**Driverless reach truck, 1.5 t: product brief**

**Who needs it, and why**
- Warehouses that move pallets between floor and low racking around the clock and cannot find drivers.
- They want a driverless reach truck that works in existing aisles among people on foot.

**What it must do**
- Carry 1,500 kg at a load centre of 500 mm.
- Take pallets of 800 x 1,200 and 1,000 x 1,200 mm from the floor, including those with closed base boards, and set them on beams up to 2.7 m high.
- Raise a full load to the top within 35 s.
- Travel at 5 km/h or more with a full load on the level.
- Hold a full load on a 10% ramp, in travelling position.
- Work 4 hours between charges and charge unattended. The battery must come out without a hoist.

**Where it must fit**
- Doorways 2.5 m high.
- Width up to 1.2 m.
- Turning radius up to 2.0 m, measured over everything.
- Up to 2,400 kg with its battery, for the floor's sake.
- Indoor concrete, with dips of 3 mm at the joints.

**Standards and interfaces**
- ISO 3691-4 for driverless trucks and ISO 22915-3 for stability.
- Forks hang to ISO 2328 class 2B: carriage 407 mm high, 152 mm drop.

**Business**
- 120 trucks a year.
- A middle-priced product: cost matters, but downtime costs the customer more.
- We build welded steel vehicles. Large dedicated tools will not pay back at this volume, and time on our big milling machine is scarce.

## Design

**What the load does to the truck**

Closed pallets keep the legs out, so the forks must pick up ahead of them and then draw the load back. I set the load axle 1,412 mm ahead of the steering axis. The fenders end at 1,542. With the mast in, the fork face is at 986, so it must travel at least 556. A stroke of 610 puts it 54 mm beyond the fenders.

The load centre is then 684 mm ahead of the axle. The load takes 1,500 x 684 / 1,412 = 727 kg off the drive end. The parts that reach weigh about 740 kg, and take another 740 x 610 / 1,412 = 320 kg. The drive end therefore needs well over 1,050 kg.

**Rolling the mast, not the forks**

A scissor linkage between mast and forks would leave the mast fixed, and spare part of those 320 kg. But its links would have to be lifted with every load, their many pivots add play at full height, and even folded they hold the load further forward. So the whole mast rolls on four rollers inside the leg channels. A 40/25 mm cylinder moves it, pulling with 766 mm² x 14 N/mm² = 10.7 kN at 140 bar. It lies left of the drive wheel, through a window in the bulkhead.

The weight comes from structure first: plate of 15 to 25 mm, and the battery across the truck ahead of the drive unit. Steel slabs fill the rear corners and hang under the deck. I estimate 1,450 kg on the drive end when empty with the mast in, which leaves about 400 kg at full load and reach. That is for a truck of 2,155 kg; at 1,955 only about 200 would be left.

**A 3 m lift under a 2.5 m door**

A single mast would need rails over 3 m tall. Two stages do it with 1,975 mm outer rails. Two rams raise the inner mast by 1,500, and chains over its sheaves double that. The fork tops rise from 88 to 3,088 mm.

The doubled load and carriage, plus the inner mast, need about 36 kN. Two 45 mm rams give 3,181 mm² x 14 = 44.5 kN at 140 bar. They stand behind the rails, which leaves the middle to hoses and the height encoder. At 50 mm/s they take 159 cm³/s, so a 5 cm³ pump runs at 1,900 rpm and delivers 1.8 kW. Its motor is rated at 3 kW.

The inner mast's rollers stand 405 apart, and the outer rails run up level with the lowered head to allow that. Load, ram thrust and chain pull make about 14 kN m, or 17 kN a roller. The line pressure is 0.418 x √(17,000 x 210,000 / (28 x 44.8)) = 705 MPa. The front reach rollers bear about 22 kN each, which makes 730 MPa. S355 begins to yield under a roller at about 600, and it isn't shown that the tracks only bed in.

**Holding the forks level**

The fork frame hangs on a 35 mm shaft, and a short 80 mm cylinder pushes its lower edge. The load acts 596 mm ahead of the pivot: 14.7 kN x 0.596 = 8.8 kN m. On an arm of 168 mm that is 52 kN, or 104 bar, before the frame's own weight. A spool valve would leak and let the forks sink forward, so a seated counterbalance valve holds them.

**Driving and steering through one wheel**

A motor that swivels with the wheel is simpler to gear, but its three 50 mm² phase cables would twist through 180 degrees. I stand the motor upright and fixed on the steering axis, and let the gear case and the wheel turn under it. A 17:68 spur stage and a 7:40 bevel stage give 22.9:1. At 2,900 rpm the 230 mm wheel runs at 1.53 m/s.

Rated torque at the wheel is 105 N m, or 913 N at the tyre. Rolling resistance at 2% of 3,655 kg, my heavier estimate for the laden truck, is 717 N. The 23 N m brake gives 23 x 22.9 / 0.115 = 4.6 kN, against 3.6 kN on the 10% ramp.

Turning the standing wheel at a friction of 0.5 takes about 0.5 x 13,100 N x 0.075 / 4 = 123 N m. The steering servo gives 250 through 240:1. A crossed roller bearing carries the gear case, and hardened pins stop it at 95 degrees, 5 beyond the working range.

Rigid castors would lift the drive wheel out of a dip. Each castor therefore hangs on a sprung arm and bears only 45 to 65 kg.

**Seeing people and stopping**

Seven scanners cover the corners, the flanks, the rear, the lane under the forks and the space into which the mast retracts. They and four stop buttons act through a two-channel safety controller. Each channel drops one of two contactors in series. The motors lose power, the brake closes and the valves spring shut. With the mast out, the truck may travel at 0.3 m/s only.

**Making 120 a year**

- **Frame and mast:** mostly S355 plate, cut by laser, drilled in jigs and welded. Rails and legs are sawn channel. The thickest weights are flame-cut.
- **Milling:** kept to a few pieces, chiefly the gear case, drive plate, ring gear and fork ribs.
- **Gear case:** sand-cast iron round one core. One straight 90 mm bore takes the wheel's seal and both bearings, located by circlips.
- **Gears:** the two pinions and the spur gear are 16MnCr5, hobbed, case-hardened and ground on their seats. The ring gear is hobbed in quenched and tempered 42CrMo4. The bevel set is bought.
- **Console:** vacuum-formed ABS, with 4 degrees of draft on its sides.
- **Pods:** two small ABS mouldings from a plain two-part tool.
- **Tank:** rotomoulded HDPE of about 8 litres. The rams take 4.8.
- **Control box:** folded 3 mm sheet.

Motors, pump, cylinders, valves, chains, forks, bearings, battery and most electronics are bought.

**Lines that reach and lift**

The mast's hoses and leads cross above the battery and hang in an energy chain of 63 mm radius behind the mast. From there those for the tilt cylinder and the forks go up through the ties and over the sheaves beside the chains. Clamps in line with the chains keep their length constant over the lift.

**Assembly and service**

The castor lugs are welded to the bulkhead and bored in line before the rest of the chassis is welded on. The drive unit is built on the bench and lowered through the deck. The mast is assembled complete, rolled into the legs from the front and closed in by bolted stops.

The battery rolls out to the right on six rollers. The return filter spins off downward, and the gear oil's dipstick comes up through the drive plate when the wheel is straight.

**Check against the brief**

- **1,500 kg at 500 mm:** the rams, tilt cylinder and load wheels carry it on paper. Each load wheel bears up to about 1,630 kg on a tread rated at 1,800, so a load 100 mm off centre uses up the margin: loads further off need a tread of higher rating. Proof load to be tested.
- **Floor pickup:** met, with 54 mm beyond the fenders; the blades lie 48 to 88 mm up, in a EUR pallet's opening of 22 to 100.
- **Beams at 2.7 m:** met, fork tops at 3,088 mm, and such a pallet's base at 2,988.
- **Lift in 35 s:** 30 s by calculation; to be tested.
- **5 km/h:** 5.5 at the motor's rated speed; to be tested laden.
- **10% ramp:** the brake's torque is enough; the drive tyre's grip is to be tested. With the drive end downhill, a laden centre of gravity above about 570 mm, which is likely, overloads the tyre of the heavier truck, so a stronger drive wheel must be chosen.
- **4 hours:** 80% of 6.5 kWh allows a mean of 1.3 kW; to be tested. The charging contacts need no person.
- **Battery without a hoist:** met, given a roller table 293 mm high beside the truck.
- **Height:** met, 2,214 of 2,500 mm over the lidar.
- **Width:** met, 1,055 of 1,200 mm over the side scanner.
- **Turning radius:** met, 1.80 of 2.0 m over the bumper.
- **Mass:** estimated at 1,955 kg, and perhaps 200 more with all the steel in the drive end; to be weighed.
- **3 mm dips:** met, the castors can rise at least 7 mm.
- **Fork carriage:** met, 407 mm high with 152 mm drop.
- **ISO 3691-4:** missed, because live terminals lie open at the drive end; the rest is to be tested.
- **ISO 22915-3:** to be tested.
- **Cost:** not costed, including the pod tool. Whether the tools pay back, the milling hours and the downtime are still to be worked out.

Three weak spots stay open. The drive end keeps only about 400 kg at full reach, or half that if the truck is lighter: its stability must be worked out from weighed parts, and slabs added if it falls short. The drive tyre carries about 1,340 kg of its 1,400 when the truck is empty, so any slab adds to the need for a stronger wheel. The roller tracks work above first yield: if a sum for repeated rolling fails, rails and legs need harder steel. The drive end still needs a rear cover over its electrics: a tool or a ring across their open terminals can short the battery and burn someone, so no truck may be released without a cover that keeps both out and opens only with a tool. It needs vents at the top, because the battery's charging gas can pass through the bulkhead to the contactors. This need is missed: the model doesn't yet have this cover or its vents. Still to be worked out are how it closes round the console and the leads that rise to the control box, how it shields the isolator's terminals but leaves the handle free, and how large the vents must be. The controllers have no fans, so their temperature behind the cover is to be tested.

design.py (build123d, millimetres) builds the pieces and their assembly, and ends with product, the parts list, where each made piece names the folder of its shop programs. Its other words: bodies: what moves as one, the first standing still; joins: how the copies of a body hold; joints: a tree, each at 0 in the pose drawn; stops: copies that meet at the end of a range; loops: pins that close a linkage; couples: gears, screws, belts and cables; rolls: how it runs on the floor; springs: their two ends; cables: drawn only; order: each copy with the way it comes from, and how far; show: about six seconds of the product at work; along: threaded on before the wire is fixed; carries: the load of its use; yearly: how many are made in a year; spec: the ratings, loads, sizes and flows of such a product; drives: what moves each axis; tools: tool points with their payload; unit: two parts of one bought reducer or screw. Part 1 of 8:

FILE: design.py
"""Driverless 1.5 t reach truck, rear cover off. The origin is on the floor under the steering axis; the forks point to +y."""
import math

from build123d import *


# ---------------------------------------------------------------- axes
REACH, REACH_OUT = 610, 70  # stroke, and how far the mast stands out
STAGE, STAGE_UP = 1500, 15  # the rams' stroke, and how far they stand out; the chains double both
TILT_DOWN, TILT_UP = 2, 4
STEER = 95  # to each stop; the wheel is steered up to 90
PAYLOAD, LOAD_CENTRE = 1500, 500

# ---------------------------------------------------------------- chassis
PLATE, HEAVY = 20, 25  # the two plates that most of the truck is cut from
GROUND = 70
BODY_HALF, BODY_TOP = 430, 1110
SKIRT_T, SKIRT_CORNER_Y, SKIRT_TIP_Y, SKIRT_CORNER_R, SKIRT_TIP_R = 15, -130, -310, 160, 600
SKIRT_SLANT = math.degrees(math.atan2(SKIRT_CORNER_Y - SKIRT_TIP_Y, BODY_HALF))
SKIRT_FLAT = 160  # from the corner to the middle of the slanted flat
DECK_Z = 360
DECK_TOP = DECK_Z + PLATE
BULKHEAD_Y = 240
BULKHEAD_FRONT = BULKHEAD_Y + HEAVY
SKIRT_LINE = [(-BODY_HALF, BULKHEAD_Y), (-BODY_HALF, SKIRT_CORNER_Y, SKIRT_CORNER_R), (0, SKIRT_TIP_Y, SKIRT_TIP_R),
              (BODY_HALF, SKIRT_CORNER_Y, SKIRT_CORNER_R), (BODY_HALF, BULKHEAD_Y)]
CHEEK_Y, SHELF_HALF, SHELF_Y, SHELF_BAY_X, SHELF_BAY_Y = 120, 440, 0, 335, 190
SHELF_Z = BODY_TOP - SKIRT_T
WALL_Y, WALL_T, WALL_RETURN_Y = 530, 10, 600
DUCT_Z, DUCT_W, DUCT_H = 1062, 320, 44  # hoses and cables cross over the battery here
DECK_DUCTS, DECK_DUCT_D, SHELF_DUCT_D, SKIRT_DUCT_D = [(-170, 190), (170, 190)], 50, 40, 18
GATE_T, GATE_Z, GATE_TOP = 4, 255, 560
GATE_HOLES = [(y, z) for y in (BULKHEAD_Y + HEAVY / 2, 575) for z in (290, 525)]
LID_T = 3
LID_HOLES = [(x, y) for x in (-300, 300) for y in (BULKHEAD_Y + HEAVY / 2, WALL_Y + WALL_T / 2)]
OVAL_Y, OVAL_Z, OVAL_HOLES = 183, 400, (400, 430)
LEG_HALF, LEG_H, LEG_IN, LEG_FLANGE, LEG_FROM, LEG_TO = 509, 160, 355, 60, 120, 1500
LEG_TOP, LEG_Z, LEG_WEB = GROUND + LEG_H, GROUND + LEG_H / 2, LEG_IN + LEG_FLANGE
COVER_T, COVER_R, COVER_FROM, COVER_TO = 8, 20, 60, 1282
TAIL_T, TAIL_R, TAIL_SIDE, TAIL_LAND = 4, 12, 63, 22
FENDER_R, FENDER_SWEEP = 131, 70
WHEELBASE, WHEEL_R = 1412, 115
LOAD_X, LOAD_W, LOAD_HUB_R, LOAD_SPIGOT, HUB_CAP_R, HUB_CAP_T, HUB_CAP_HOLES = 420, 85, 90, 36, 62, 3, 52
LOAD_BEARING = (45, 85, 19)  # 6209
LOAD_BEARINGS_AT = (14, 50)
STOP_X = 372
CASTOR_X, CASTOR_Y, CASTOR_H, CASTOR_R, CASTOR_W, CASTOR_TRAIL = 305, -5, 165, 62.5, 50, 40
CASTOR_SHIM = 6  # changed for thinner ones as the drive tyre wears, so that the arms stay in mid-travel
# Each castor hangs on a sprung arm and bears 45 to 65 kg; the rest of the drive end's weight stays on the drive wheel
CASTOR_ARM_X, CASTOR_PIVOT_Y, CASTOR_ARM_Z = 290, 212, CASTOR_H + CASTOR_SHIM
CASTOR_PIVOT_Z = CASTOR_ARM_Z + PLATE / 2
CASTOR_BOSS_D, CASTOR_BOSS_L, CASTOR_LUG_GAP, CASTOR_LUG_BORE = 40, 76, 79.5, 20.02
CASTOR_BUSH, CASTOR_SCREW = (20, 23, 16.5, 30, 1.5), (20, 100, 16, 22)  # bore, outside, length, flange, wall; ISO 7379: shoulder and thread, each with its length
SPRING_Y, SPRING_WIRE, SPRING_D, SPRING_COILS, SPRING_FREE = 85, 6, 46, 3.5, 64  # 59 N/mm
SPRING_POST_D, SPRING_STEM_D, BUMP_GAP, DROOP_GAP, AXLE_WASHER_D = 32, 20, 6, 4.5, 54  # the wheel rises 7 to 11 and drops 5 to 7
CASTOR_BUMP = math.degrees(math.atan(BUMP_GAP / (CASTOR_PIVOT_Y - SPRING_Y + SPRING_POST_D / 2)))
CASTOR_DROOP = math.degrees(math.atan(DROOP_GAP / (CASTOR_PIVOT_Y - SPRING_Y + AXLE_WASHER_D / 2)))
BALLAST_H, BALLAST_IN, BALLAST_FRONT, BALLAST_HOLES = 120, 195, 184, [(390, 60), (245, 45)]  # keeps the drive end down at full reach
BALLAST_Z = DECK_Z - BALLAST_H
SPRING_FITTED = BALLAST_Z - CASTOR_ARM_Z - PLATE
CASTOR_HOLES = [(x, y) for x in (-52.5, 52.5) for y in (-40, 40)]
WEIGHT_H, WEIGHT_IN, WEIGHT_FRONT, WEIGHT_R, WEIGHT_CAP_T = 200, 230, 30, 45, PLATE
WEIGHT_HOLES = [(305, -95), (272, -140)]
WEIGHT_Z = DECK_TOP + WEIGHT_CAP_T
WEIGHT_TOP = WEIGHT_Z + WEIGHT_H + WEIGHT_CAP_T
CAP_UNIT, CAP_UNIT_PITCH = (320, -25), 130
BUMPER_D, BUMPER_WALL, BUMPER_HALF, BUMPER_Y, BUMPER_END_Y, BUMPER_Z, BUMPER_R, APRON_T = 32, 3, 484, -345, -50, 212, 180, 6
BUMPER_LINE = [(-BUMPER_HALF, BUMPER_END_Y), (-BUMPER_HALF, BUMPER_Y, BUMPER_R), (BUMPER_HALF, BUMPER_Y, BUMPER_R), (BUMPER_HALF, BUMPER_END_Y)]
APRON_Z = BUMPER_Z - APRON_T / 2
BUMPER_LUG_HOLES = [(-30, -40), (30, -40)]
CORNER_SCANNER, CORNER_SCANNER_PITCH = (400, -200), 40
CHARGER_Z, CHARGER_PITCH = 125, 96
SCANNER_DUCT = (32, 228)  # from the middle of the slanted flat toward the corner, and up
SIDE_SCANNER, SIDE_SCANNER_HOLES = (-490, 150), [(-465, 85), (-465, 262)]
# Three more scanners hang in the apron's shadow, where the plane lies 160 above the floor; in the reach well; and over the right leg
REAR_SCANNER_Y, WELL_SCANNER, FLANK_SCANNER = -294, (-130, 366), (180, 320)  # y; x and z; y and z
SCANNER_OUT, SCANNER_PLUG = 37, 18  # from the wall that bears its shelf; from its foot

# ---------------------------------------------------------------- drive unit
SPUR_MODULE, INPUT_TEETH, SPUR_TEETH, SPUR_Z, SPUR_W = 2, 17, 68, 282, 25
BEVEL_MODULE, BEVEL_TEETH, CROWN_TEETH = 3, 7, 40
UPRIGHT_X = SPUR_MODULE * (INPUT_TEETH + SPUR_TEETH) / 2
RING_MODULE, RING_TEETH, STEER_TEETH, STEER_ANGLE = 3, 120, 20, -54
STEER_R = RING_MODULE * (RING_TEETH + STEER_TEETH) / 2
STEER_AT = (STEER_R * math.cos(math.radians(STEER_ANGLE)), STEER_R * math.sin(math.radians(STEER_ANGLE)))
BACKLASH = 0.15
DRIVE_W, DRIVE_RIM_R, DRIVE_WEB, DRIVE_FLANGE, DRIVE_FLANGE_R, DRIVE_PILOT_R, DRIVE_BOLT_R = 75, 92, (-36, -22), -5, 60, 25, 45
BIG_TAPER, SMALL_TAPER = (50, 90, 24.75, 19, 23, 1.5), (30, 55, 17, 13, 17, 0.8)  # 32210, 32006: bore, outside, width, cup, cone, corner
TAPER_ROLLER, TAPER_ROLLERS, TAPER_ANGLE, TAPER_LEAN, TAPER_APEX, TAPER_MIDDLE = 9.4, 20, 15.996, 14.12, -126.58, 143.474  # the 32210's rollers, by its data sheet
INPUT_BEARING, INPUT_NEEDLES, SEAL = (25, 47, 12), (20, 26, 10), (70, 90, 7)  # 6005, HK2010
CASE_NOSE, CASE_NOSE_R, CASE_BACK, CASE_WALL, CASE_FACE, CASE_R, CASE_ROOM_R, CASE_BOLT_R, CASE_PILOT = -2, 62, 53, 68, 132, 85, 66, 77, 10
CASE_PILOT_R = CASE_ROOM_R + 2
# The case's nose reaches into the dished wheel. Two 32210 stand back to back in it, with load centres 14 and 68 from the tyre's middle:
# 13 kN on the wheel gives 16.4 and 3.4 kN, and an L10 life of 23000 h at full speed. The crown wheel is keyed on beyond both, clear of the wheel's bending.
OUTER_CUP, INNER_CUP = 35, 47  # their backs
SHAFT_SHOULDER, CROWN_FROM, CROWN_TO, CROWN_BORE, CROWN_HUB_R, CROWN_WASHER_T = OUTER_CUP - BIG_TAPER[2], INNER_CUP + BIG_TAPER[2], 114, 40, 30, 12
FLANGE_FILLET, JOURNAL_FILLET = 2, 1.2
NECK_R, NECK_BORE_R, NECK_SEAT = 41, 23, 200
PAN_X, PAN_R, PAN_ROOM_R, PAN_BOLT_R, PAN_Z, PAN_FLOOR, PAN_TOP = 66, 109, 91, 100, 252, 264, 333
PAN_BOLTS = [(PAN_X + PAN_BOLT_R * math.cos(a), PAN_BOLT_R * math.sin(a)) for a in (math.radians(22.5 + 45 * k) for k in range(8))]
NECK_TOP, RETAINER_R = PAN_FLOOR - 2, 44  # a machined seat for the retainer
PAN_DOWELS = [(PAN_X + side * PAN_BOLT_R / math.sqrt(2), side * PAN_BOLT_R / math.sqrt(2)) for side in (-1, 1)]
PAN_BOLT_SUNK = 14  # the heads lie under the steering bearing
RETAINER_T, RETAINER_BOLT_R, WASHER_T, DOWEL_PRESS, DOWEL_SEAT = 10, 35, 5, 7.98, 8.02
CUP_SHIM = 0.5  # DIN 988; on each shaft one sets the bevel mesh and the other the taper bearings
UPPER_CUP = NECK_TOP - CUP_SHIM
SEAT_LEAD, O_RING_LEAD, LIP_LEAD, LEAD_ANGLE = 1, 2, 3, 30  # lengths of the lead-ins for cups and seal, for the O-ring, and for the seal's lip
O_RING, O_RING_DEEP, O_RING_WIDE = 3, 2.4, 4  # cord, and its groove
OIL_LEVEL, OIL_DRAIN, OIL_WASHER = 295, (0, -54), 1.5  # the oil stands half-way up the spur gears
DIPSTICK_AT, DIPSTICK_THREAD, DIPSTICK_WAY = (115, -68), 12, 32  # filler and breather too; with the wheel straight it is drawn up through the drive plate
RING_TOP = PAN_TOP + HEAVY
SLEW_BORE_R, SLEW_RACE_R, SLEW_R, SLEW_INNER_BOLT_R, SLEW_OUTER_BOLT_R, SLEW_SUNK, SLEW_BOLTS = 57.5, 89, 120, 69.5, 108.5, 8.6, 12  # RU178: both rings 28 wide and flush
SLEW_PILOT, PILOT_PLAY, RECESS_PLAY = 3, 0.04, 0.1  # a spigot under the drive plate holds the inner ring, a recess in the ring gear the outer one
SLEW_ROLLER, SLEW_GAP, SLEW_CHAMFER, SLEW_TURN = 11.2, 0.25, 1.4, 15  # the inner ring's screws stand between those of the motor
SLEW_RELIEF, SLEW_CLEAR = 2, 6  # plate and gear each stand off the other's ring, and so far from the rollers' circle
SLEW_Z, SLEW_TOP = RING_TOP - SLEW_PILOT, DECK_TOP + SLEW_PILOT
SLEW_W = SLEW_TOP - SLEW_Z
# The input pinion has two bearings of its own: a ball bearing that locates it, with a sliding fit outside, and needles that leave it free. A jaw coupling joins it to the motor.
INPUT_WAY, INPUT_SEAT, INPUT_SEAT_PLAY, NEEDLE_SEAT, NEEDLE_TIGHT = INPUT_BEARING[1] - 5, PAN_TOP + 2, 0.015, PAN_FLOOR - INPUT_NEEDLES[2] - 1, 0.02
COUPLING_Z, COUPLING_R, COUPLING_HUB, COUPLING_GAP, COUPLING_SHAFT, COUPLING_KEY = SLEW_Z, 27.5, 18, 18, 22, 18
JAWS, JAW_ANGLE, JAW_ROOT_R, JAW_GAP = 4, 25, 16.5, 2
COUPLING_TOP = COUPLING_Z + 2 * COUPLING_HUB + COUPLING_GAP
DRIVE_PLATE_R, DECK_HOLE_R, DRIVE_PLATE_BOLT_R, DRIVE_PLATE_ANGLES = 225, 186, 206, (20, 72, 108, 160, 222, 265, 333)
DRIVE_TOP = DECK_TOP + PLATE
CENTRE_SWITCH, CENTRE_SWITCH_L = (0, 160), 35  # its face stands 1.7 over a bolt's head on the ring gear
# A pin in the ring gear meets one of two pins in the drive plate before the gear case can touch the reach cylinder
STEER_STOP_D, STEER_STOP_L, STEER_STOP_PRESS, STEER_STOP_R, STEER_STOP_PROUD = 16, 35, 15.98, 155, 19
STEER_STOP_ANGLE = math.radians(STEER) + 2 * math.asin(STEER_STOP_D / 2 / STEER_STOP_R)
RING_STOP = (0, -STEER_STOP_R)
PLATE_STOPS = [(side * STEER_STOP_R * math.sin(STEER_STOP_ANGLE), -STEER_STOP_R * math.cos(STEER_STOP_ANGLE)) for side in (-1, 1)]
MOTOR_R, MOTOR_H, MOTOR_FLANGE_R, MOTOR_BOLT_R, MOTOR_PILOT_R, MOTOR_SHAFT, MOTOR_FOOT, MOTOR_BELL = 80, 245, 104, 93, 50, 20, 12, 55
BRAKE_R, BRAKE_H, BRAKE_BOLT_R, BRAKE_THREAD = 74, 64, 66, 19
SERVO_R, SERVO_H, SERVO_FLANGE_R, SERVO_BOLT_R, SERVO_NOSE_R = 46, 270, 66, 56, 30
STEER_PINION_Z, STEER_PINION_W = PAN_TOP - 2, 30

# ---------------------------------------------------------------- hydraulics and power
PUMP_AT, PUMP_MOTOR_R, PUMP_MOTOR_H, PUMP_BRACKET_T, PUMP_BRACKET_Z, MOUNT_H = (-295, 135), 75, 215, 8, 560, 20
PUMP_PILOT, PUMP_FLANGE_T, PUMP_FLANGE_HOLES = 82.55, 12, [(0, -53.2), (0, 53.2)]  # SAE A, two bolts
PUMP_PORT_YS, PUMP_PORT_Z, FILTER_PORT_Y = (-20, 22), -75, 17
PUMP_MOUNTS = [(x, y) for x in (-75, 75) for y in (-62, 62)]
PUMP_BRACKET_HOLES = [(PUMP_AT[0] + x, z) for x in (-75, 75) for z in (440, 510)]
TANK_X, TANK_W, TANK_D, TANK_H, TANK_WALL, TANK_R, TANK_WAIST = 305, 150, 180, 360, 4, 20, 4
TANK_Y = BULKHEAD_Y - TANK_D / 2
TANK_FITTING, TANK_FILLER = ((-28, -19), 50), ((35, -19), 40)  # place and bore, under the gap behind the console
TANK_PIPES = [(11, 22, TANK_H - 22), (-14, 16, TANK_H - 50)]  # y, diameter and length: suction and return both end under the lowest oil level
STRAP_T, STRAP_W, STRAP_Z, STRAP_EAR = 2, 30, 670, 30
HEAT_T, HEAT_HALF, HEAT_Z, HEAT_TOP = 8, 400, 825, 1030
HEAT_HOLES = [(x, z) for x in (-385, 385) for z in (HEAT_Z + 15, HEAT_TOP - 15)]
PANEL_Z, TERMINAL_PITCH = 925, 26
PANEL = {"Pump": (-290, 150, 170, 70, 5), "Traction": (-135, 150, 170, 70, 5), "Steering": (10, 130, 170, 70, 5), "Valve": (125, 90, 170, 70, 2),
         "Second contactor": (205, 60, 170, 70, 2), "Contactor": (270, 60, 170, 70, 2), "Fuse": (338, 46, 170, 70, 2)}  # x, width, height, depth, terminals
STUD_BLOCK_Z = 780
STUD_BLOCKS = {"Minus bar": (-100, 160, 70, 40, 6), "Branch fuse": (35, 90, 70, 40, 3), "Charge fuse": (115, 60, 70, 40, 2)}  # the same, on the bulkhead
WORK_PORT_PITCH, PORT_AF = 36, 22  # G3/8 adaptors, with room for a spanner
WORK_PORT_PLACES = [(-WORK_PORT_PITCH, 6), (-WORK_PORT_PITCH / 2, 38), (0, 6), (WORK_PORT_PITCH / 2, 38), (WORK_PORT_PITCH, 6)]
VALVE_PORT_YS, VALVE_PORT_Z, VALVE_H, VALVE_D = (-22, 22), 40, 75, 108
SOLENOID_XS, SOLENOID_COILS, SOLENOID_Y, COIL_H, COIL_GAP = (-39, -13, 13, 39), (1, 1, 2, 2), -36, 38, 3  # lift, lower, reach, tilt: the two-way cartridges bear two coils each
COILS = [(x, k, VALVE_H + COIL_GAP + k * (COIL_H + COIL_GAP)) for x, count in zip(SOLENOID_XS, SOLENOID_COILS) for k in range(count)]
COIL_PLUGS = [(x - 5 + 10 * k, SOLENOID_Y + 15, z + COIL_H - 4) for x, k, z in COILS]
HOLDING_VALVE_AF, HOLDING_VALVE_OUT = 22, 22  # a seated counterbalance cartridge in the tilt section holds the forks against their load
FILTER_AT, FILTER_R, FILTER_H, FILTER_HEAD_H, FILTER_EAR_T, FILTER_HOLES = (-70, -72), 38, 80, 36, 7, [(0, -46), (0, 46)]  # hangs under the console's plate, and is spun off downward
PRECHARGE_AT, PRECHARGE = (-100, 620), (100, 90, 40, 3)  # width, height, depth, terminals
HORN_AT, HORN_OUT = (116, 700), 58
CHARGE_CONTACTOR_AT, CHARGE_CONTACTOR = (75, 600), (60, 110, 60, 2)  # width, height, depth, terminals
BATTERY_HALF, BATTERY_Y, BATTERY_D, BATTERY_H, CELL_PITCH, POLE_X = 425, (BULKHEAD_FRONT + WALL_Y) / 2, 254, 600, (139, 121), 385
BED_ROLLER_D, BED_AXLE_D, BED_RAIL_T, BED_HALF, BED_PITCH = 40, 12, 10, 400, 150  # the battery rolls out to the right
BED_Z, BED_AXLE_Z = LEG_TOP + PLATE, LEG_TOP + PLATE + 23
BED_XS = [BED_PITCH * (k - 2.5) for k in range(6)]
BATTERY_Z = BED_AXLE_Z + BED_ROLLER_D / 2
GUIDE_T, GUIDE_Z, GUIDE_H = 4, 350, 30  # a strip on each wall leaves the tray 1.5 of play a side
LATCH_AT, LATCH_PAD_T, LATCH_D, LATCH_PIN, LATCH_THREAD, LATCH_TRAVEL = (360, 410), 20, 20, 12, 33, 12  # M20 x 1.5; its nose ends 1 behind the guide, and its pin goes 8 to 11 into the tray
CONNECTOR_AT, CONNECTOR_W, CONNECTOR_H, CONNECTOR_POLES = (290, DUCT_Z), 90, 36, 44  # DIN 43589, 320 A
CONNECTOR_REAR, CONNECTOR_JOINT, CONNECTOR_FRONT, CONNECTOR_NOSE, CONNECTOR_HOLES = 20, -50, -125, 40, [(-55, 0), (55, 0)]
REACH_X, REACH_Z, REACH_BASE_Y, REACH_CLOSED, REACH_PIN, REACH_EYE_W, REACH_LUG_T = -160, 140, -115, 780, 20, 25, 15
REACH_ROD_Y = REACH_BASE_Y + REACH_CLOSED + REACH_OUT
REACH_LUG_ZS = (REACH_Z - 13 - REACH_LUG_T, REACH_Z + 13)
REACH_ENCODER, REACH_SWITCH, ENCODER_PITCH, WIRE_EYE = (120, 125), (0, 200), 80, 18
REACH_SWITCH_L = 36  # its face stands 4 from the reach tie when the mast is in

# ---------------------------------------------------------------- mast
RAIL_Y, RAIL_D, RAIL_FLANGE, RAIL_GAP, MAST_HALF, MAST_TOP = 865, 130, 55, 5, 330, 2060
RAIL_REAR, RAIL_FRONT = RAIL_Y - RAIL_D / 2, RAIL_Y + RAIL_D / 2
INNER_HALF = MAST_HALF - RAIL_FLANGE - RAIL_GAP
CARRIAGE_HALF = INNER_HALF - RAIL_FLANGE - RAIL_GAP
HEAD_Z = MAST_TOP - HEAVY
INNER_Z, OUTER_TOP = GROUND + STAGE_UP, MAST_TOP - STAGE_UP  # the outer rails run up past the head, so that the rollers can stand far apart
HEAD_REAR, HEAD_RIB_T, HEAD_RIB_H, HEAD_RIB_HALF = 680, 15, 60, 305
HEAD_RIB_Y, GUSSET_X, GUSSET_H = HEAD_REAR + 6 + HEAD_RIB_T, 245, 70
PLAY, SIDE_PLAY = 0.4, 0.5  # of a roller in its channel and a pin in a cut hole; of a wear plug, each side
STUB_D, STUB_SHOULDER, ROLLER_W, STUB_END, STUB_BEVEL = 40, 5, 28, 37.5, 8
PLUG_D, PLUG_DEEP, PLUG_SCREW = 25, 12, (10, 40)  # a set screw jacks each plug out, from 2 less to 6 more than drawn
ROLLER_ROOM = RAIL_GAP + RAIL_FLANGE - PLATE  # from a plate to the web that its wear plug runs on
REACH_ROLLERS, STAGE_ROLLERS, CARRIAGE_ROLLERS = (390, RAIL_Y), (130, 535), (150, 490)
STOP_Y = REACH_ROLLERS[1] + REACH - REACH_OUT + LEG_H / 2 - HEAVY + 2
FOOT_Z, FOOT_HALF, FOOT_REAR, FOOT_FRONT, SILL_Y, TAIL_TIE_Y, TAIL_TIE_Z = 240, 385, 675, 795, 775, 400, 190
RAM_X, RAM_Y, RAM_R, RAM_ROD_R, RAM_TOP, RAM_SPIGOT = 340, 715, 29, 22.5, 1850, 24
RAM_Z = FOOT_Z + PLATE
RAM_CAP_HALF, RAM_CAP_GAP, RAM_CAP_SCREW_X = 48, 2, 39
OUTER_TIE_ZS, INNER_TIE_ZS = (1000, 1700), (300, 1740)
TIE_BAY_R = 20  # the chains' pull passes round these corners of the outer tie into the rails
TIE_RIB_T, TIE_RIB_H, TIE_RIB_HALF, TIE_RIB_DROP = 15, 80, 270, 10  # its top lies under the upper tie's, which leaves a land for the weld
HOSE_WAY_X, HOSE_WAY_D = 70, 48
# An energy chain hangs between the front wall and the mast; it bends no tighter than the hoses may
LOOP_X, LOOP_Z, LOOP_R, LOOP_W, LOOP_T, LOOP_BAND = 92, 380, 63, 90, 26, 14
WALL_END_Z, MAST_END_Z, LOOP_END_H, LOOP_END_HOLES = 910, 820, 60, [(-68, 0), (68, 0)]
LOOP_PLATE_Y, LOOP_PLATE_T = RAIL_REAR - 34, 6
LANE_SCANNER_Y, LANE_SCANNER_Z, LANE_SHELF_T, LANE_DUCT_D, FOOT_DUCT_X = SILL_Y + PLATE + SCANNER_OUT, 146, 6, 20, 200  # looks out under the carriage
LIFT_SWITCH, LIFT_SWITCH_SIZE = (210, 747), (50, 56, 80)  # its face stands 8 from the inner ties
STATION_AT, STATION, STATION_H, STATION_BASE_H, STATION_WALL, STATION_HOLES = (254, 709), 68, 53, 27, 2.5, [(-27, -20), (27, 20)]  # a stop button on each side of the lower tie
CHAIN_X, CHAIN_D, SHEAVE_Z, SHEAVE_R, SHEAVE_W, SHEAVE_GAP, SHEAVE_CHEEK_T, HOSE_PITCH = 130, 15, HEAD_Z - 105, 55, 58, 62, 15, 21
CHAIN_W = 23  # leaf chain LH1044, over its pins
SHEAVE_BEARING = (25, 62, 25.4)  # 3305
CHAIN_REAR, CHAIN_FRONT = RAIL_REAR - SHEAVE_R, RAIL_REAR + SHEAVE_R
KEEPER_R, KEEPER_D = SHEAVE_R + 19, 16  # 3 over the sheave's rim, so that a slack chain stays in its groove
# The lines over the sheaves are drawn taut and clamped at both ends, in line with the chains, so that their length stays the same over the lift; those that cross the mast are clamped beside the encoder's wire
HOSE_TRACK, LEAD_TRACK = CHAIN_X - HOSE_PITCH, CHAIN_X + HOSE_PITCH
CLAMP_W, CLAMP_H, CLAMP_RISE, CLAMP_PLATE_T = 24, 28, 20, 8
HOSE_CLAMP, LEAD_CLAMP = (10, (14,)), (4, (11.5, 16.5, 21.5))  # bore, and how far each lies from the screw
CLAMP_SCREWS = (HOSE_TRACK - HOSE_CLAMP[1][0] - CHAIN_X, LEAD_TRACK + sum(LEAD_CLAMP[1][1:]) / 2 - CHAIN_X)  # from the chain, outward
CLAMP_HALF, POST_CLAMP_Z, TAB_CLAMP_Z = CLAMP_SCREWS[1] + 10, 1847, 378
CROSSING_X, CROSSING_ZS = 30, (905, 956)  # the screws of the hose's and the leads' clamp on the loop plate
ANCHOR_H, ANCHOR_STUD, ANCHOR_RISE, ANCHOR_PLATE_Z = 60, 110, 45, 195  # each end of a chain can be taken up by 30
BRIDGE_Y, BRIDGE_T, BRIDGE_Z, BRIDGE_TOP = 875, 40, 425, 530  # the tilt cylinder twists it
PIVOT, PIVOT_D, BUSH_D, RIB_X = (960, 505), 35, 41, 160
TILT_BASE, TILT_EYE, TILT_PIN, TILT_LUG_X, FORK_LUG_X = (838, 380), (950, 190), 30, 17, 50
TILT_PORT_ZS = (66, 112)  # along the barrel
TILT_LENGTH = math.dist(TILT_BASE, TILT_EYE)
FORK_PLATE_Y, LIP, FORK_PLATE_Z, FORK_PLATE_H, FORK_DROP = 1000, 16, 230, 407, 152  # ISO 2328 class 2B
FORK_PLATE_TOP, FORK_PLATE_FRONT = FORK_PLATE_Z + FORK_PLATE_H, FORK_PLATE_Y + LIP
FORK_BAR_HALF, FORK_BAR_H, LIP_H = 335, 77, 15
FORK_EAR_R = 40  # the lower corners of the fork plate's ears clear the fenders as the mast reaches out with the forks down
FORK_BAR_ZS = (FORK_PLATE_Z + LIP_H, FORK_PLATE_TOP - LIP_H - FORK_BAR_H)
FORK_X, FORK_W, FORK_T, FORK_L, FORK_TIP, LATCH_PITCH = 225, 100, 40, 1070, 20, 50
FORK_Z, FORK_FACE = FORK_PLATE_Z - FORK_DROP, FORK_PLATE_FRONT + FORK_T
TILT_SENSOR_AT, TILT_SENSOR = (245, 440), (50, 70, 25)
# A pallet's deck presses a paddle between the forks, which switches when it is within 5 of their heels
PALLET_SWITCH_Z, PALLET_SWITCH, PALLET_SWITCH_HOLES = FORK_Z + FORK_T + 20, (60, 44, 28), [(-40, 0), (40, 0)]
PADDLE, PADDLE_PROUD, PADDLE_TRAVEL = (64, 44, 4), 10, 12
BACKREST_D, BACKREST_HALF, BACKREST_TOP, BACKREST_KNEE, BACKREST_TOE, BACKREST_R, BACKREST_BAR_Z = 25, 430, 1075, 480, 68, 50, 750
BACKREST_Y = FORK_PLATE_FRONT - BACKREST_D / 2
BACKREST_WALL, BACKREST_BAR_D, BACKREST_ROD_D, BACKREST_RODS = 2.5, 16, 12, (-270, -90, 90, 270)
TAB_T, TAB_HOLES, TABS = 8, (-40, -7), [(335, 425), (387, 590)]

# ---------------------------------------------------------------- console and tower
CONSOLE_Z, CONSOLE_STEP_Z, CONSOLE_TOP, CONSOLE_T, CONSOLE_DRAFT, CONSOLE_STEP = 800, 930, 1000, 3, 4, 9
LOBE_X, LOBE_Y, NOSE_R = 258, -70, 160
CONSOLE_LINE = [(0, -295, NOSE_R), (165, -145, 20), (220, -178, 60), (362, -178, 102), (362, 100, 100), (0, 100)]
CONSOLE_PLATE_T, PILLAR_AF = 6, 24
CONSOLE_PLATE_Z = CONSOLE_TOP - CONSOLE_T - CONSOLE_PLATE_T
POD_R, POD_H, POD_WALL, POD_DRAFT, POD_FLOOR, POD_HOLES = 66, 115, 3.5, 3, 6, (-43, 43)
ISOLATOR_AT, ISOLATOR_PITCH = (155, -15), 76
POST_X, POST_Y, POST, POST_WALL, POST_FOOT_T, POST_CAP_T = 390, 80, 80, 4, 12, 8
POST_HOLES = [(x, y) for x in (-30, 30) for y in (-62, 62)]
POST_Z = BODY_TOP + POST_FOOT_T
BUTTON_ZS, BUTTON_D = (1300, 1245, 1190), 22
POST_STOP_Z = 1330  # a stop button on the left post's front
ELBOW_Z, ELBOW_THREAD, ELBOW_OUT, CONDUIT_D = 1200, 25, 26, 26
BOX_HALF, BOX_Z, BOX_TOP, BOX_REAR, BOX_FRONT, BOX_T, BOX_LID_T, PROFILE = 350, 1505, 1890, -100, 130, 3, 4, 30
BOX_MID = (BOX_Z + BOX_TOP) / 2
POST_TOP = BOX_TOP - POST_CAP_T
BOX_BOLT_ZS, FRAME_SCREW_ZS = (1560, 1740, 1840), (1570, 1825)
BOX_DUCT_Z, BOX_DUCT_D, POD_DUCT_D, ROOF_DUCT_D = 1640, 36, 24, 14
WINDOW_T, SLOT_W, SLOT_DEEP = 8, 8.2, 9
SCREEN_W, SCREEN_H, SCREEN_BEZEL, SCREEN_RIM = 350, 220, 12, 22
SCREEN_HOLES = [(x * (SCREEN_W / 2 - 9), y * (SCREEN_H / 2 - 9)) for x in (-1, 1) for y in (-1, 1)]
STRIP_Y, STRIP_Z, STRIP_L, STRIP_W, STRIP_PITCH = -62, 1712, 230, 20, 256
GLAND_XS, GLAND_Y, SOCKET_XS, SOCKET_Y = (-210, -177, -144), 40, (185, 220, 255, 290, 325), -70
ALARM_AT, ALARM_PITCH = (-285, 60), 40
WIRING_COVER_T, WIRING_COVER_TOP, WIRING_COVER_FOOT = 1.5, 1580, 21  # a black strip behind the window's lower edge
WIRING_COVER_HOLES = [(x, BOX_REAR + 14) for x in (-250, 140)]
HANGER_X, HANGER_Y, HANGER_W, HANGER_H, HANGER_D = 85, 100, 70, 190, 12
AERIAL_AT = (-262, 25)
BLUE_LAMP, RED_LAMP, LINE_LAMP = (180, 99), (108, 60), (76, 44)  # diameter, height of the middle
BLUE_AT, RED_AT, LAMP_FOOT, YOKE_T = (268, -75), (-305, -125), 52, 3
SPOT_DIP, LINE_DIP = 15, 60  # the red lines fall 1 m beside the legs and 0.9 m behind the bumper
LAMP_HOLES = [(-14, LAMP_FOOT), (14, LAMP_FOOT)]
LAMP_DUCT = LAMP_FOOT + 26  # behind the lamp
PEDESTAL_Y, PEDESTAL_BASE, PEDESTAL_T, PEDESTAL_FEET, PEDESTAL_TUBE, PEDESTAL_TOP, PEDESTAL_BOLTS = 15, 224, 8, 28, 170, 2030, 198
PEDESTAL_Z = BOX_TOP + PEDESTAL_FEET
LIDAR_PLATE, LIDAR_Z, LEVEL_PITCH, LIDAR_W, LIDAR_H, LIDAR_HEAD, LIDAR_BOLTS = 164, 2120, 132, 104, 52, (32, 42), 84
TRAY_T, TRAY_Y, TRAY_HALF, TRAY_EAR, TRAY_H = 2, 105, 290, 28, 330
TRAY_HOLES = [(x * (TRAY_HALF + TRAY_EAR / 2 + 2), z) for x in (-1, 1) for z in (-130, 130)]
COMPUTER, IMU = (-150, 75, 220, 150, 65), (240, 100, 50, 70, 25)  # x, z, width, height, depth
BOARD_AT, BOARD_W, BOARD_H, BOARD_T, BOARD_R, STANDOFF_H = (90, 80), 140, 90, 2, 3, 12
BOARD_HOLES = [(x * (BOARD_W / 2 - 5), y * (BOARD_H / 2 - 5)) for x in (-1, 1) for y in (-1, 1)]
BOARD_PLUGS = {**{name: (x, 34) for name, x in zip(("Red lamp", "Left line", "Left strip", "Right strip", "Right line", "Blue lamp"), range(-45, 46, 18))}, "Supply": (-45, -34), "CAN": (40, -34)}
DIN_Z, DIN_L, DIN_HOLES = -85, 500, (-235, 235)  # EN 60715 top-hat rail

# ---------------------------------------------------------------- standards
PITCH = {3: 0.5, 4: 0.7, 5: 0.8, 6: 1, 8: 1.25, 10: 1.5, 12: 1.75, 16: 2}
CLEARANCE = {3: 3.4, 4: 4.5, 5: 5.5, 6: 6.6, 8: 9, 10: 11, 12: 13.5, 16: 17.5}
CAP_HEAD = {3: 5.5, 4: 7, 5: 8.5, 6: 10, 8: 13, 10: 16, 12: 18, 16: 24}  # ISO 4762
HEX_HEAD = {3: (5.5, 2, 2.4), 8: (13, 5.3, 6.8), 10: (16, 6.4, 8.4), 12: (18, 7.5, 10.8), 16: (24, 10, 14.8)}  # across flats, bolt head, nut
RIVET_NUT = {4: (6, 10), 5: (7, 12), 6: (9, 14), 8: (11, 16)}  # hole, length
BUTTON_HEAD = {4: 7.6, 5: 9.5, 6: 10.5, 8: 14}  # ISO 7380
CIRCLIP = {25: (23.9, 1.2, 4.4, 3, 2, 3.5), 35: (33, 1.5, 5.6, 3.9, 2.5, 5), 40: (37.5, 1.75, 6, 4.4, 2.5, 5.6)}  # DIN 471: groove, thickness, lug, width, plier holes, gap
BORE_CIRCLIP = {47: (49.5, 1.75, 6.4, 4.4, 2.5, 1.85), 90: (93.5, 3, 8.6, 7.6, 3.5, 3.15)}  # DIN 472: groove, thickness, lug, width, plier holes, groove's width
KEY = {20: (6, 6, 3.5), 25: (8, 7, 4), 40: (12, 8, 5)}  # DIN 6885: width, height, depth in the shaft
KEY_PLAY = 0.05  # D10, in the hub
TIGHT, TIGHT_GROUND = 0.03, 0.016  # of a bearing ring in its seat (N7) or on its journal (m5; k5 where it is ground)
UP, DOWN, LEFT, RIGHT, FORE, AFT = (0, 0, 1), (0, 0, -1), (-1, 0, 0), (1, 0, 0), (0, 1, 0), (0, -1, 0)
SIDES = (-1, 1)
BASE = (Align.CENTER, Align.CENTER, Align.MIN)


# ================================================================ sketches and features
def outline(*corners, bevel=False, on=Plane.XY):
    """A closed outline. A corner's third number rounds it, or with bevel chamfers it."""
    points = [c[:2] for c in corners]
    if sum(a[0] * b[1] - a[1] * b[0] for a, b in zip(points, points[1:] + points[:1])) < 0:
        points.reverse()
    with BuildSketch(on) as shape:
        Polygon(*points, align=None)
        for x, y, size in (c for c in corners if len(c) > 2):
            (chamfer if bevel else fillet)(shape.vertices().sort_by_distance((x, y, 0))[0], size)
    return shape.sketch


def mirrored(*half):
    """An outline that is the same on both sides of x = 0."""
    return outline(*half, *[(-c[0], *c[1:]) for c in reversed(half)])


def turned(*corners):
    """Half a section through a round piece: radius, height and chamfer."""
    return outline(*corners, bevel=True, on=Plane.XZ)


def beside(line, distance):
    """The line that runs a distance to the left of another, with its bends."""
    ways = [(Vector(*b[:2]) - Vector(*a[:2])).normalized() for a, b in zip(line, line[1:])]
    result = []
    for corner, before, after in zip(line, ways[:1] + ways, ways + ways[-1:]):
        mitre = (before + after) / (1 + before.dot(after))
        radius = [corner[2] - math.copysign(1, before.cross(after).Z) * distance] if len(corner) > 2 else []
        result.append((corner[0] - mitre.Y * distance, corner[1] + mitre.X * distance, *radius))
    return result


def bent(thickness, *line, on=Plane.XY):
    """The section of a bent plate whose metal lies to the left of the line."""
    return outline(*line, *reversed(beside(line, thickness)), on=on)


def channel(width, flange, wall):
    return mirrored((width / 2, 0), (width / 2, flange), (width / 2 - wall, flange), (width / 2 - wall, wall))


def gear_outline(module, teeth):
    """Involute teeth of 20 degrees; one of them points along +x."""
    pitch, angle = module * teeth / 2, math.radians(20)
    base, tip, root = pitch * math.cos(angle), pitch + module, pitch - 1.25 * module

    def flank(radius, middle, side):
        roll = math.acos(min(base / radius, 1))
        half = (math.pi * module / 2 - BACKLASH) / (2 * pitch) + math.tan(angle) - angle - math.tan(roll) + roll
        return radius * math.cos(middle + side * half), radius * math.sin(middle + side * half)

    start, step = max(base, root), 2 * math.pi / teeth
    radii = (start, (start + tip) / 2, tip)
    edges = []
    for middle in (k * step for k in range(teeth)):
        rise, fall = [flank(r, middle, -1) for r in radii], [flank(r, middle, 1) for r in reversed(radii)]
        gap = [fall[-1], flank(root, middle, 1), flank(root, middle + step, -1), flank(start, middle + step, -1)]
        edges += [Edge.make_three_point_arc(*rise), Edge.make_line(rise[-1], fall[0]), Edge.make_three_point_arc(*fall)]
        edges += [Edge.make_line(a, b) for a, b in zip(gap, gap[1:]) if math.dist(a, b) > 1e-6]
    return Face(Wire(edges))


def ring_of(radius, count, start=0, centre=(0, 0)):
    angles = [math.radians(start + 360 * k / count) for k in range(count)]
    return [(centre[0] + radius * math.cos(a), centre[1] + radius * math.sin(a)) for a in angles]


def square_of(pitch, centre=(0, 0)):
    return [(centre[0] + x * pitch / 2, centre[1] + y * pitch / 2) for x in SIDES for y in SIDES]


def both(points):
    return [(side * x, y) for side in SIDES for x, y in points]


def bores(diameter, places):
    """Plain holes right through. At a thread's own diameter they are tapped."""
    with Locations(*places):
        Hole(diameter / 2)


def clear(size, places):
    bores(CLEARANCE[size], places)


def sunk(size, places, top):
    """Clearance holes, counterbored for socket screws."""
    with Locations(*[(x, y, top) for x, y in places]):
        CounterBoreHole(CLEARANCE[size] / 2, CAP_HEAD[size] / 2 + 1, size + 1)


def pockets(diameter, depth, places):
    """Holes of a set depth, under faces whose z points out of the metal."""
    with Locations(*places):
        Cylinder(diameter / 2, depth, align=(Align.CENTER, Align.CENTER, Align.MAX), mode=Mode.SUBTRACT)


def tapped(size, depth, places):
    """Blind threads; the core hole goes three pitches further."""
    pockets(size, depth, places)
    pockets(round(size - PITCH[size] + 0.01, 1), depth + 3 * PITCH[size], places)


def window(place, width, height, radius):
    with BuildSketch() as opening:
        with Locations(place):
            RectangleRounded(width, height, radius)
    extrude(opening.sketch, amount=100, both=True, mode=Mode.SUBTRACT)


def block(width, length, height, radius=0, at=(0, 0, 0), mode=Mode.ADD):
    """An upright block with round corners that stands on a point."""
    with BuildSketch(Plane(at)) as plan:
        RectangleRounded(width, length, radius) if radius else Rectangle(width, length)
    extrude(plan.sketch, amount=height, mode=mode)


def drums(radius, height, places, mode=Mode.ADD):
    with Locations(*places):
        Cylinder(radius, height, align=BASE, mode=mode)


def key_seat(shaft, middle, length, turn=0):
    """A round-ended seat on the +x side of an upright shaft, or turned from there."""
    width, _, depth = KEY[shaft]
    with BuildSketch(Plane.YZ.rotated((0, 0, turn)).offset(shaft / 2 - depth)) as seat:
        with Locations((0, middle)):
            SlotOverall(length, width, rotation=90)
    extrude(seat.sketch, amount=2 * depth, mode=Mode.SUBTRACT)


def keyway_top(shaft):
    return shaft / 2 + KEY[shaft][1] - KEY[shaft][2] + 0.3


def keyway(shaft, bottom, top, turn=0):
    with Locations(Rot(0, 0, turn) * Pos(keyway_top(shaft) / 2, 0, bottom)):
        Box(keyway_top(shaft), KEY[shaft][0] + KEY_PLAY, top - bottom, align=BASE, mode=Mode.SUBTRACT)


def groove(shaft, z, radius=None):
    """The corners of a circlip's groove that begins at z."""
    floor, width = CIRCLIP[shaft][0] / 2, CIRCLIP[shaft][1] + 0.1
    radius = radius or shaft / 2
    return [(radius, z), (floor, z), (floor, z + width), (radius, z + width)]


# ================================================================ places
def aim(point, way):
    """At a point, with z along a way; y stays upright where it can."""
    way = Vector(way).normalized()
    return Location(Plane(point, x_dir=RIGHT if abs(way.Z) > 0.999 else Vector(UP).cross(way), z_dir=way))


def across(y):
    """For a plate drawn in x and z, whose front face lies at y."""
    return aim((0, y, 0), AFT)


def abreast(x, thickness):
    """For two plates drawn in y and z, whose inner faces lie at -x and x."""
    return [aim((-x - thickness, 0, 0), RIGHT), aim((x, 0, 0), RIGHT)]


def flipped(z, thickness):
    """For a plate drawn for the right side, and turned over for the left."""
    return [Pos(0, 0, z + thickness) * Rot(0, 180, 0), Pos(0, 0, z)]


def outward(x, y, z):
    return [aim((side * x, y, z), (side, 0, 0)) for side in SIDES]


def upon(place, points, z=0):
    return [place * Pos(x, y, z) for x, y in points]


def level(points, z, way=UP):
    return [aim((x, y, z), way) for x, y in points]


SKIRT_FLATS = [Pos(side * BODY_HALF, SKIRT_CORNER_Y) * Rot(0, 0, side * SKIRT_SLANT) * Pos(-side * SKIRT_FLAT, 0) for side in SIDES]
CHARGER = SKIRT_FLATS[1] * aim((0, 0, CHARGER_Z), AFT)
SCANNER_DUCTS = [flat * aim((side * SCANNER_DUCT[0], 0, SCANNER_DUCT[1]), AFT) for side, flat in zip(SIDES, SKIRT_FLATS)]
SKIRT_REAR = SKIRT_TIP_Y + SKIRT_TIP_R * (1 / math.cos(math.radians(SKIRT_SLANT)) - 1)
REAR_DUCT, FLANK_DUCT = aim((0, SKIRT_REAR, APRON_Z - SCANNER_PLUG), AFT), aim((BODY_HALF, FLANK_SCANNER[0], FLANK_SCANNER[1] - SCANNER_PLUG), RIGHT)
SKIRT_DUCTS = [*SCANNER_DUCTS, REAR_DUCT, FLANK_DUCT]
CHARGER_HOLES = [(-CHARGER_PITCH / 2, 0), (CHARGER_PITCH / 2, 0)]
APRON_HOLES = [tuple((flat * Pos(x, y)).position)[:2] for flat in SKIRT_FLATS for x, y in BUMPER_LUG_HOLES]
CORNER_SCANNERS = [Pos(side * CORNER_SCANNER[0], CORNER_SCANNER[1], APRON_Z + APRON_T) * Rot(0, 0, side * 45) for side in SIDES]
CORNER_SCANNER_HOLES = [(-CORNER_SCANNER_PITCH / 2, 0), (CORNER_SCANNER_PITCH / 2, 0)]
CORNER_SCANNER_SCREWS = [tuple((place * Pos(x, y)).position)[:2] for place in CORNER_SCANNERS for x, y in CORNER_SCANNER_HOLES]
DRIVE_PLATE_BOLTS = [ring_of(DRIVE_PLATE_BOLT_R, 1, angle)[0] for angle in DRIVE_PLATE_ANGLES]
TOOLING_HOLES = ring_of(DECK_HOLE_R - 16, 3, STEER_ANGLE + 60)  # hold the drive plate on the mill
RING_TOOLING_HOLES = ring_of(150, 3, 60)  # hold the ring gear on the mill, clear of the gear case
CAP_UNIT_HOLES = [(CAP_UNIT[0] + side * CAP_UNIT_PITCH / 2, CAP_UNIT[1]) for side in SIDES]
STRAP_HOLES = [(TANK_X + side * (TANK_W / 2 + STRAP_EAR - 10), STRAP_Z) for side in SIDES]
ENCODER_HOLES = [(-ENCODER_PITCH / 2, 0), (ENCODER_PITCH / 2, 0)]
POD_SCREWS = [(side * LOBE_X, LOBE_Y + y) for side in SIDES for y in POD_HOLES]
ISOLATOR_SCREWS = [(ISOLATOR_AT[0], ISOLATOR_AT[1] + side * ISOLATOR_PITCH / 2) for side in SIDES]
TAB_SCREWS = both([(x + hole, z) for x, z in TABS for hole in TAB_HOLES])
LINE_LAMP_OUT = 32  # beyond the middle of the post


def unit_holes(width, height):
    """The two screws of a boxed unit, in opposite corners of its base."""
    return [(10 - width / 2, 10 - height / 2), (width / 2 - 10, height / 2 - 10)]


def terminals_of(height, count):
    return [((k - (count - 1) / 2) * TERMINAL_PITCH, -0.28 * (height - 40)) for k in range(count)]


def plug_of(height):
    return 0, 0.3 * (height - 40)


def shifted(points, x, y):
    return [(x + a, y + b) for a, b in points]


STUD_BLOCK_SCREWS = [hole for x, width, height, _, _ in STUD_BLOCKS.values() for hole in shifted(unit_holes(width, height), x, STUD_BLOCK_Z)]
TILT_SENSOR_SCREWS = shifted(unit_holes(*TILT_SENSOR[:2]), *TILT_SENSOR_AT)

PANEL_SCREWS = [hole for x, width, height, _, _ in PANEL.values() for hole in shifted(unit_holes(width, height), x, PANEL_Z)]
TRAY_UNIT_SCREWS = [hole for x, z, width, height, _ in (COMPUTER, IMU) for hole in shifted(unit_holes(width, height), x, z)]


# ================================================================ chassis
def make_skirt():
    with BuildPart() as skirt:
        extrude(bent(SKIRT_T, *SKIRT_LINE), amount=DECK_Z - GROUND)
        face = Pos(0, 0, -GROUND) * CHARGER
        pockets(8, SKIRT_T, upon(face, CHARGER_HOLES))
        pockets(22, SKIRT_T, [face])  # for the charging leads
        pockets(SKIRT_DUCT_D, SKIRT_T + 1, [Pos(0, 0, -GROUND) * duct for duct in SKIRT_DUCTS])
    return skirt.part


def make_deck():
    with BuildPart() as deck:
        extrude(outline(*SKIRT_LINE), amount=PLATE)
        bores(2 * DECK_HOLE_R, [(0, 0)])  # the drive unit is lowered through it
        bores(76, [STEER_AT])
        bores(12, DRIVE_PLATE_BOLTS)
        clear(16, both(WEIGHT_HOLES))
        bores(16, both(BALLAST_HOLES))
        bores(DECK_DUCT_D, DECK_DUCTS)
    return deck.part


CHARGE_CONTACTOR_SCREWS = shifted(unit_holes(*CHARGE_CONTACTOR[:2]), *CHARGE_CONTACTOR_AT)
PRECHARGE_SCREWS = shifted(unit_holes(*PRECHARGE[:2]), *PRECHARGE_AT)


def make_bulkhead():
    with BuildPart() as bulkhead:
        extrude(mirrored((LEG_IN, GROUND), (LEG_IN, LEG_TOP), (BODY_HALF, LEG_TOP), (BODY_HALF, SHELF_Z)), amount=HEAVY)
        window((0, DUCT_Z + DUCT_H), DUCT_W, 3 * DUCT_H, 20)
        window((REACH_X, REACH_Z + 10), 70, 100, 30)  # for the reach cylinder
        window(CONNECTOR_AT, CONNECTOR_W + 2, CONNECTOR_H + 2, 4)
        bores(25, [(REACH_ENCODER[0], REACH_ENCODER[1] + 55)])
        bores(18, [REACH_SWITCH])  # M18 x 1
        tapped(10, 20, level(PUMP_BRACKET_HOLES, HEAVY))
        tapped(8, 16, level(HEAT_HOLES + STRAP_HOLES + [HORN_AT], HEAVY))
        tapped(6, 14, level(CHARGE_CONTACTOR_SCREWS + PRECHARGE_SCREWS + STUD_BLOCK_SCREWS + shifted(CONNECTOR_HOLES, *CONNECTOR_AT), HEAVY) + level(shifted(ENCODER_HOLES, *REACH_ENCODER), 0, DOWN))
        tapped(8, 18, [place for _, z in GATE_HOLES[:2] for place in outward(BODY_HALF, z, HEAVY / 2)])
    return bulkhead.part


def make_cheek():
    with BuildPart() as cheek:
        extrude(outline((CHEEK_Y, DECK_TOP), (BULKHEAD_Y, DECK_TOP), (BULKHEAD_Y, SHELF_Z), (SHELF_Y + 40, SHELF_Z),
                        (SHELF_Y + 40, SHELF_Z - 50, 40), (CHEEK_Y, SHELF_Z - 200, 200)), amount=SKIRT_T)
        bores(8, [(OVAL_Y, z) for z in OVAL_HOLES])
    return cheek.part


def make_shelf():
    with BuildPart() as shelf:
        extrude(mirrored((SHELF_BAY_X, SHELF_BAY_Y, 30), (SHELF_BAY_X, SHELF_Y, 5), (SHELF_HALF, SHELF_Y, 5), (SHELF_HALF, BULKHEAD_FRONT, 5)), amount=SKIRT_T)
        bores(10, both(shifted(POST_HOLES, POST_X, POST_Y)))
        bores(SHELF_DUCT_D, both([(POST_X, POST_Y)]))
        bores(5, [hole for hole in LID_HOLES if hole[1] < WALL_Y])
    return shelf.part


def make_battery_floor():
    with BuildPart() as floor:
        block(2 * BODY_HALF, WALL_Y - BULKHEAD_FRONT, PLATE)
    return floor.part


def make_bed_rail():
    with BuildPart() as rail:
        extrude(mirrored((BED_HALF, BED_Z), (BED_HALF, BED_AXLE_Z + 10, 8)), amount=BED_RAIL_T)
        for x in BED_XS:
            window((x, BED_AXLE_Z + 10), BED_AXLE_D + PLAY, BED_AXLE_D + 20, 2)  # the rollers' axles drop in
    return rail.part


def make_battery_keeper():
    with BuildPart() as keeper:  # overhangs the tray, which so can't tip as it rolls out
        extrude(mirrored((BED_HALF, 0), (BED_HALF, -20, 8)), amount=WALL_T)
    return keeper.part


def make_battery_guide():
    with BuildPart() as guide:
        block(2 * BED_HALF, GUIDE_H, GUIDE_T, 8, at=(0, GUIDE_Z + GUIDE_H / 2, 0))
    return guide.part


def make_latch_pad():
    with BuildPart() as pad:
        block(50, 50, LATCH_PAD_T, 8)
        bores(LATCH_D, [(0, 0)])  # M20 x 1.5
    return pad.part


def make_front_wall():
    height, radius = BODY_TOP - LEG_TOP, 2.6 * WALL_T
    with BuildPart() as wall:
        extrude(bent(WALL_T, (-BODY_HALF, WALL_RETURN_Y), (-BODY_HALF, WALL_Y, radius), (BODY_HALF, WALL_Y, radius), (BODY_HALF, WALL_RETURN_Y)), amount=height)
        with BuildSketch(Plane.XZ.offset(-WALL_Y)):
            with Locations((0, DUCT_Z - LEG_TOP)):
                RectangleRounded(DUCT_W, DUCT_H, 20)
        extrude(amount=-WALL_T, mode=Mode.SUBTRACT)
        with BuildSketch(Plane.YZ):
            with Locations((WALL_RETURN_Y - 17, 560)):
                with GridLocations(0, 100, 1, 4):
                    SlotOverall(70, 14, rotation=90)  # vents
        extrude(amount=BODY_HALF, both=True, mode=Mode.SUBTRACT)
        pockets(8, WALL_T, [place for y, z in GATE_HOLES[2:] for place in outward(BODY_HALF, y, z - LEG_TOP)])
        back = Pos(0, 0, -LEG_TOP) * across(WALL_Y)
        pockets(6, WALL_T, upon(back, shifted(LOOP_END_HOLES, LOOP_X, WALL_END_Z)))
        pockets(LATCH_D + 2, WALL_T, upon(back, [LATCH_AT]))
        tapped(5, 12, level([hole for hole in LID_HOLES if hole[1] > WALL_Y], height))
    return wall.part


def make_battery_gate():
    rear, front = BULKHEAD_Y, WALL_RETURN_Y - 8
    with BuildPart() as gate:
        extrude(outline((rear, GATE_Z, 8), (front, GATE_Z, 8), (front, GATE_TOP, 8), (rear, GATE_TOP, 8)), amount=GATE_T)
        window(((rear + front) / 2, GATE_TOP - 70), 130, 44, 21)  # hand hole
        clear(8, GATE_HOLES)
    return gate.part


def make_battery_lid():
    with BuildPart() as lid:
        extrude(mirrored((BODY_HALF - 10, BULKHEAD_Y, 8), (BODY_HALF - 10, WALL_Y + WALL_T + 5, 8)), amount=LID_T)
        for x in range(-180, 181, 60):
            window((x, BATTERY_Y), 12, 140, 5)  # lets the charging gas out
        clear(5, LID_HOLES)
    return lid.part


def make_oval_plate():
    with BuildPart() as plate:
        block(70, 110, GATE_T, 34, at=(OVAL_Y, OVAL_Z, 0))
        clear(8, [(OVAL_Y, z) for z in OVAL_HOLES])
    return plate.part


def leg_channel(side):
    """Lies along z with its web on y = 0; the side says which flange comes up."""
    with BuildPart() as leg:
        extrude(channel(LEG_H, LEG_FLANGE, HEAVY), amount=LEG_TO - LEG_FROM)
        pockets(LOAD_SPIGOT + PLAY, HEAVY, [aim((side * (WHEEL_R - LEG_Z), 0, WHEELBASE - LEG_FROM), AFT)])
        pockets(CLEARANCE[12], HEAVY, [aim((side * LEG_H / 2, LEG_WEB - STOP_X, STOP_Y + HEAVY / 2 - LEG_FROM), (side, 0, 0))])
    return leg.part


def make_left_leg():
    return leg_channel(1)


def make_right_leg():
    return leg_channel(-1)
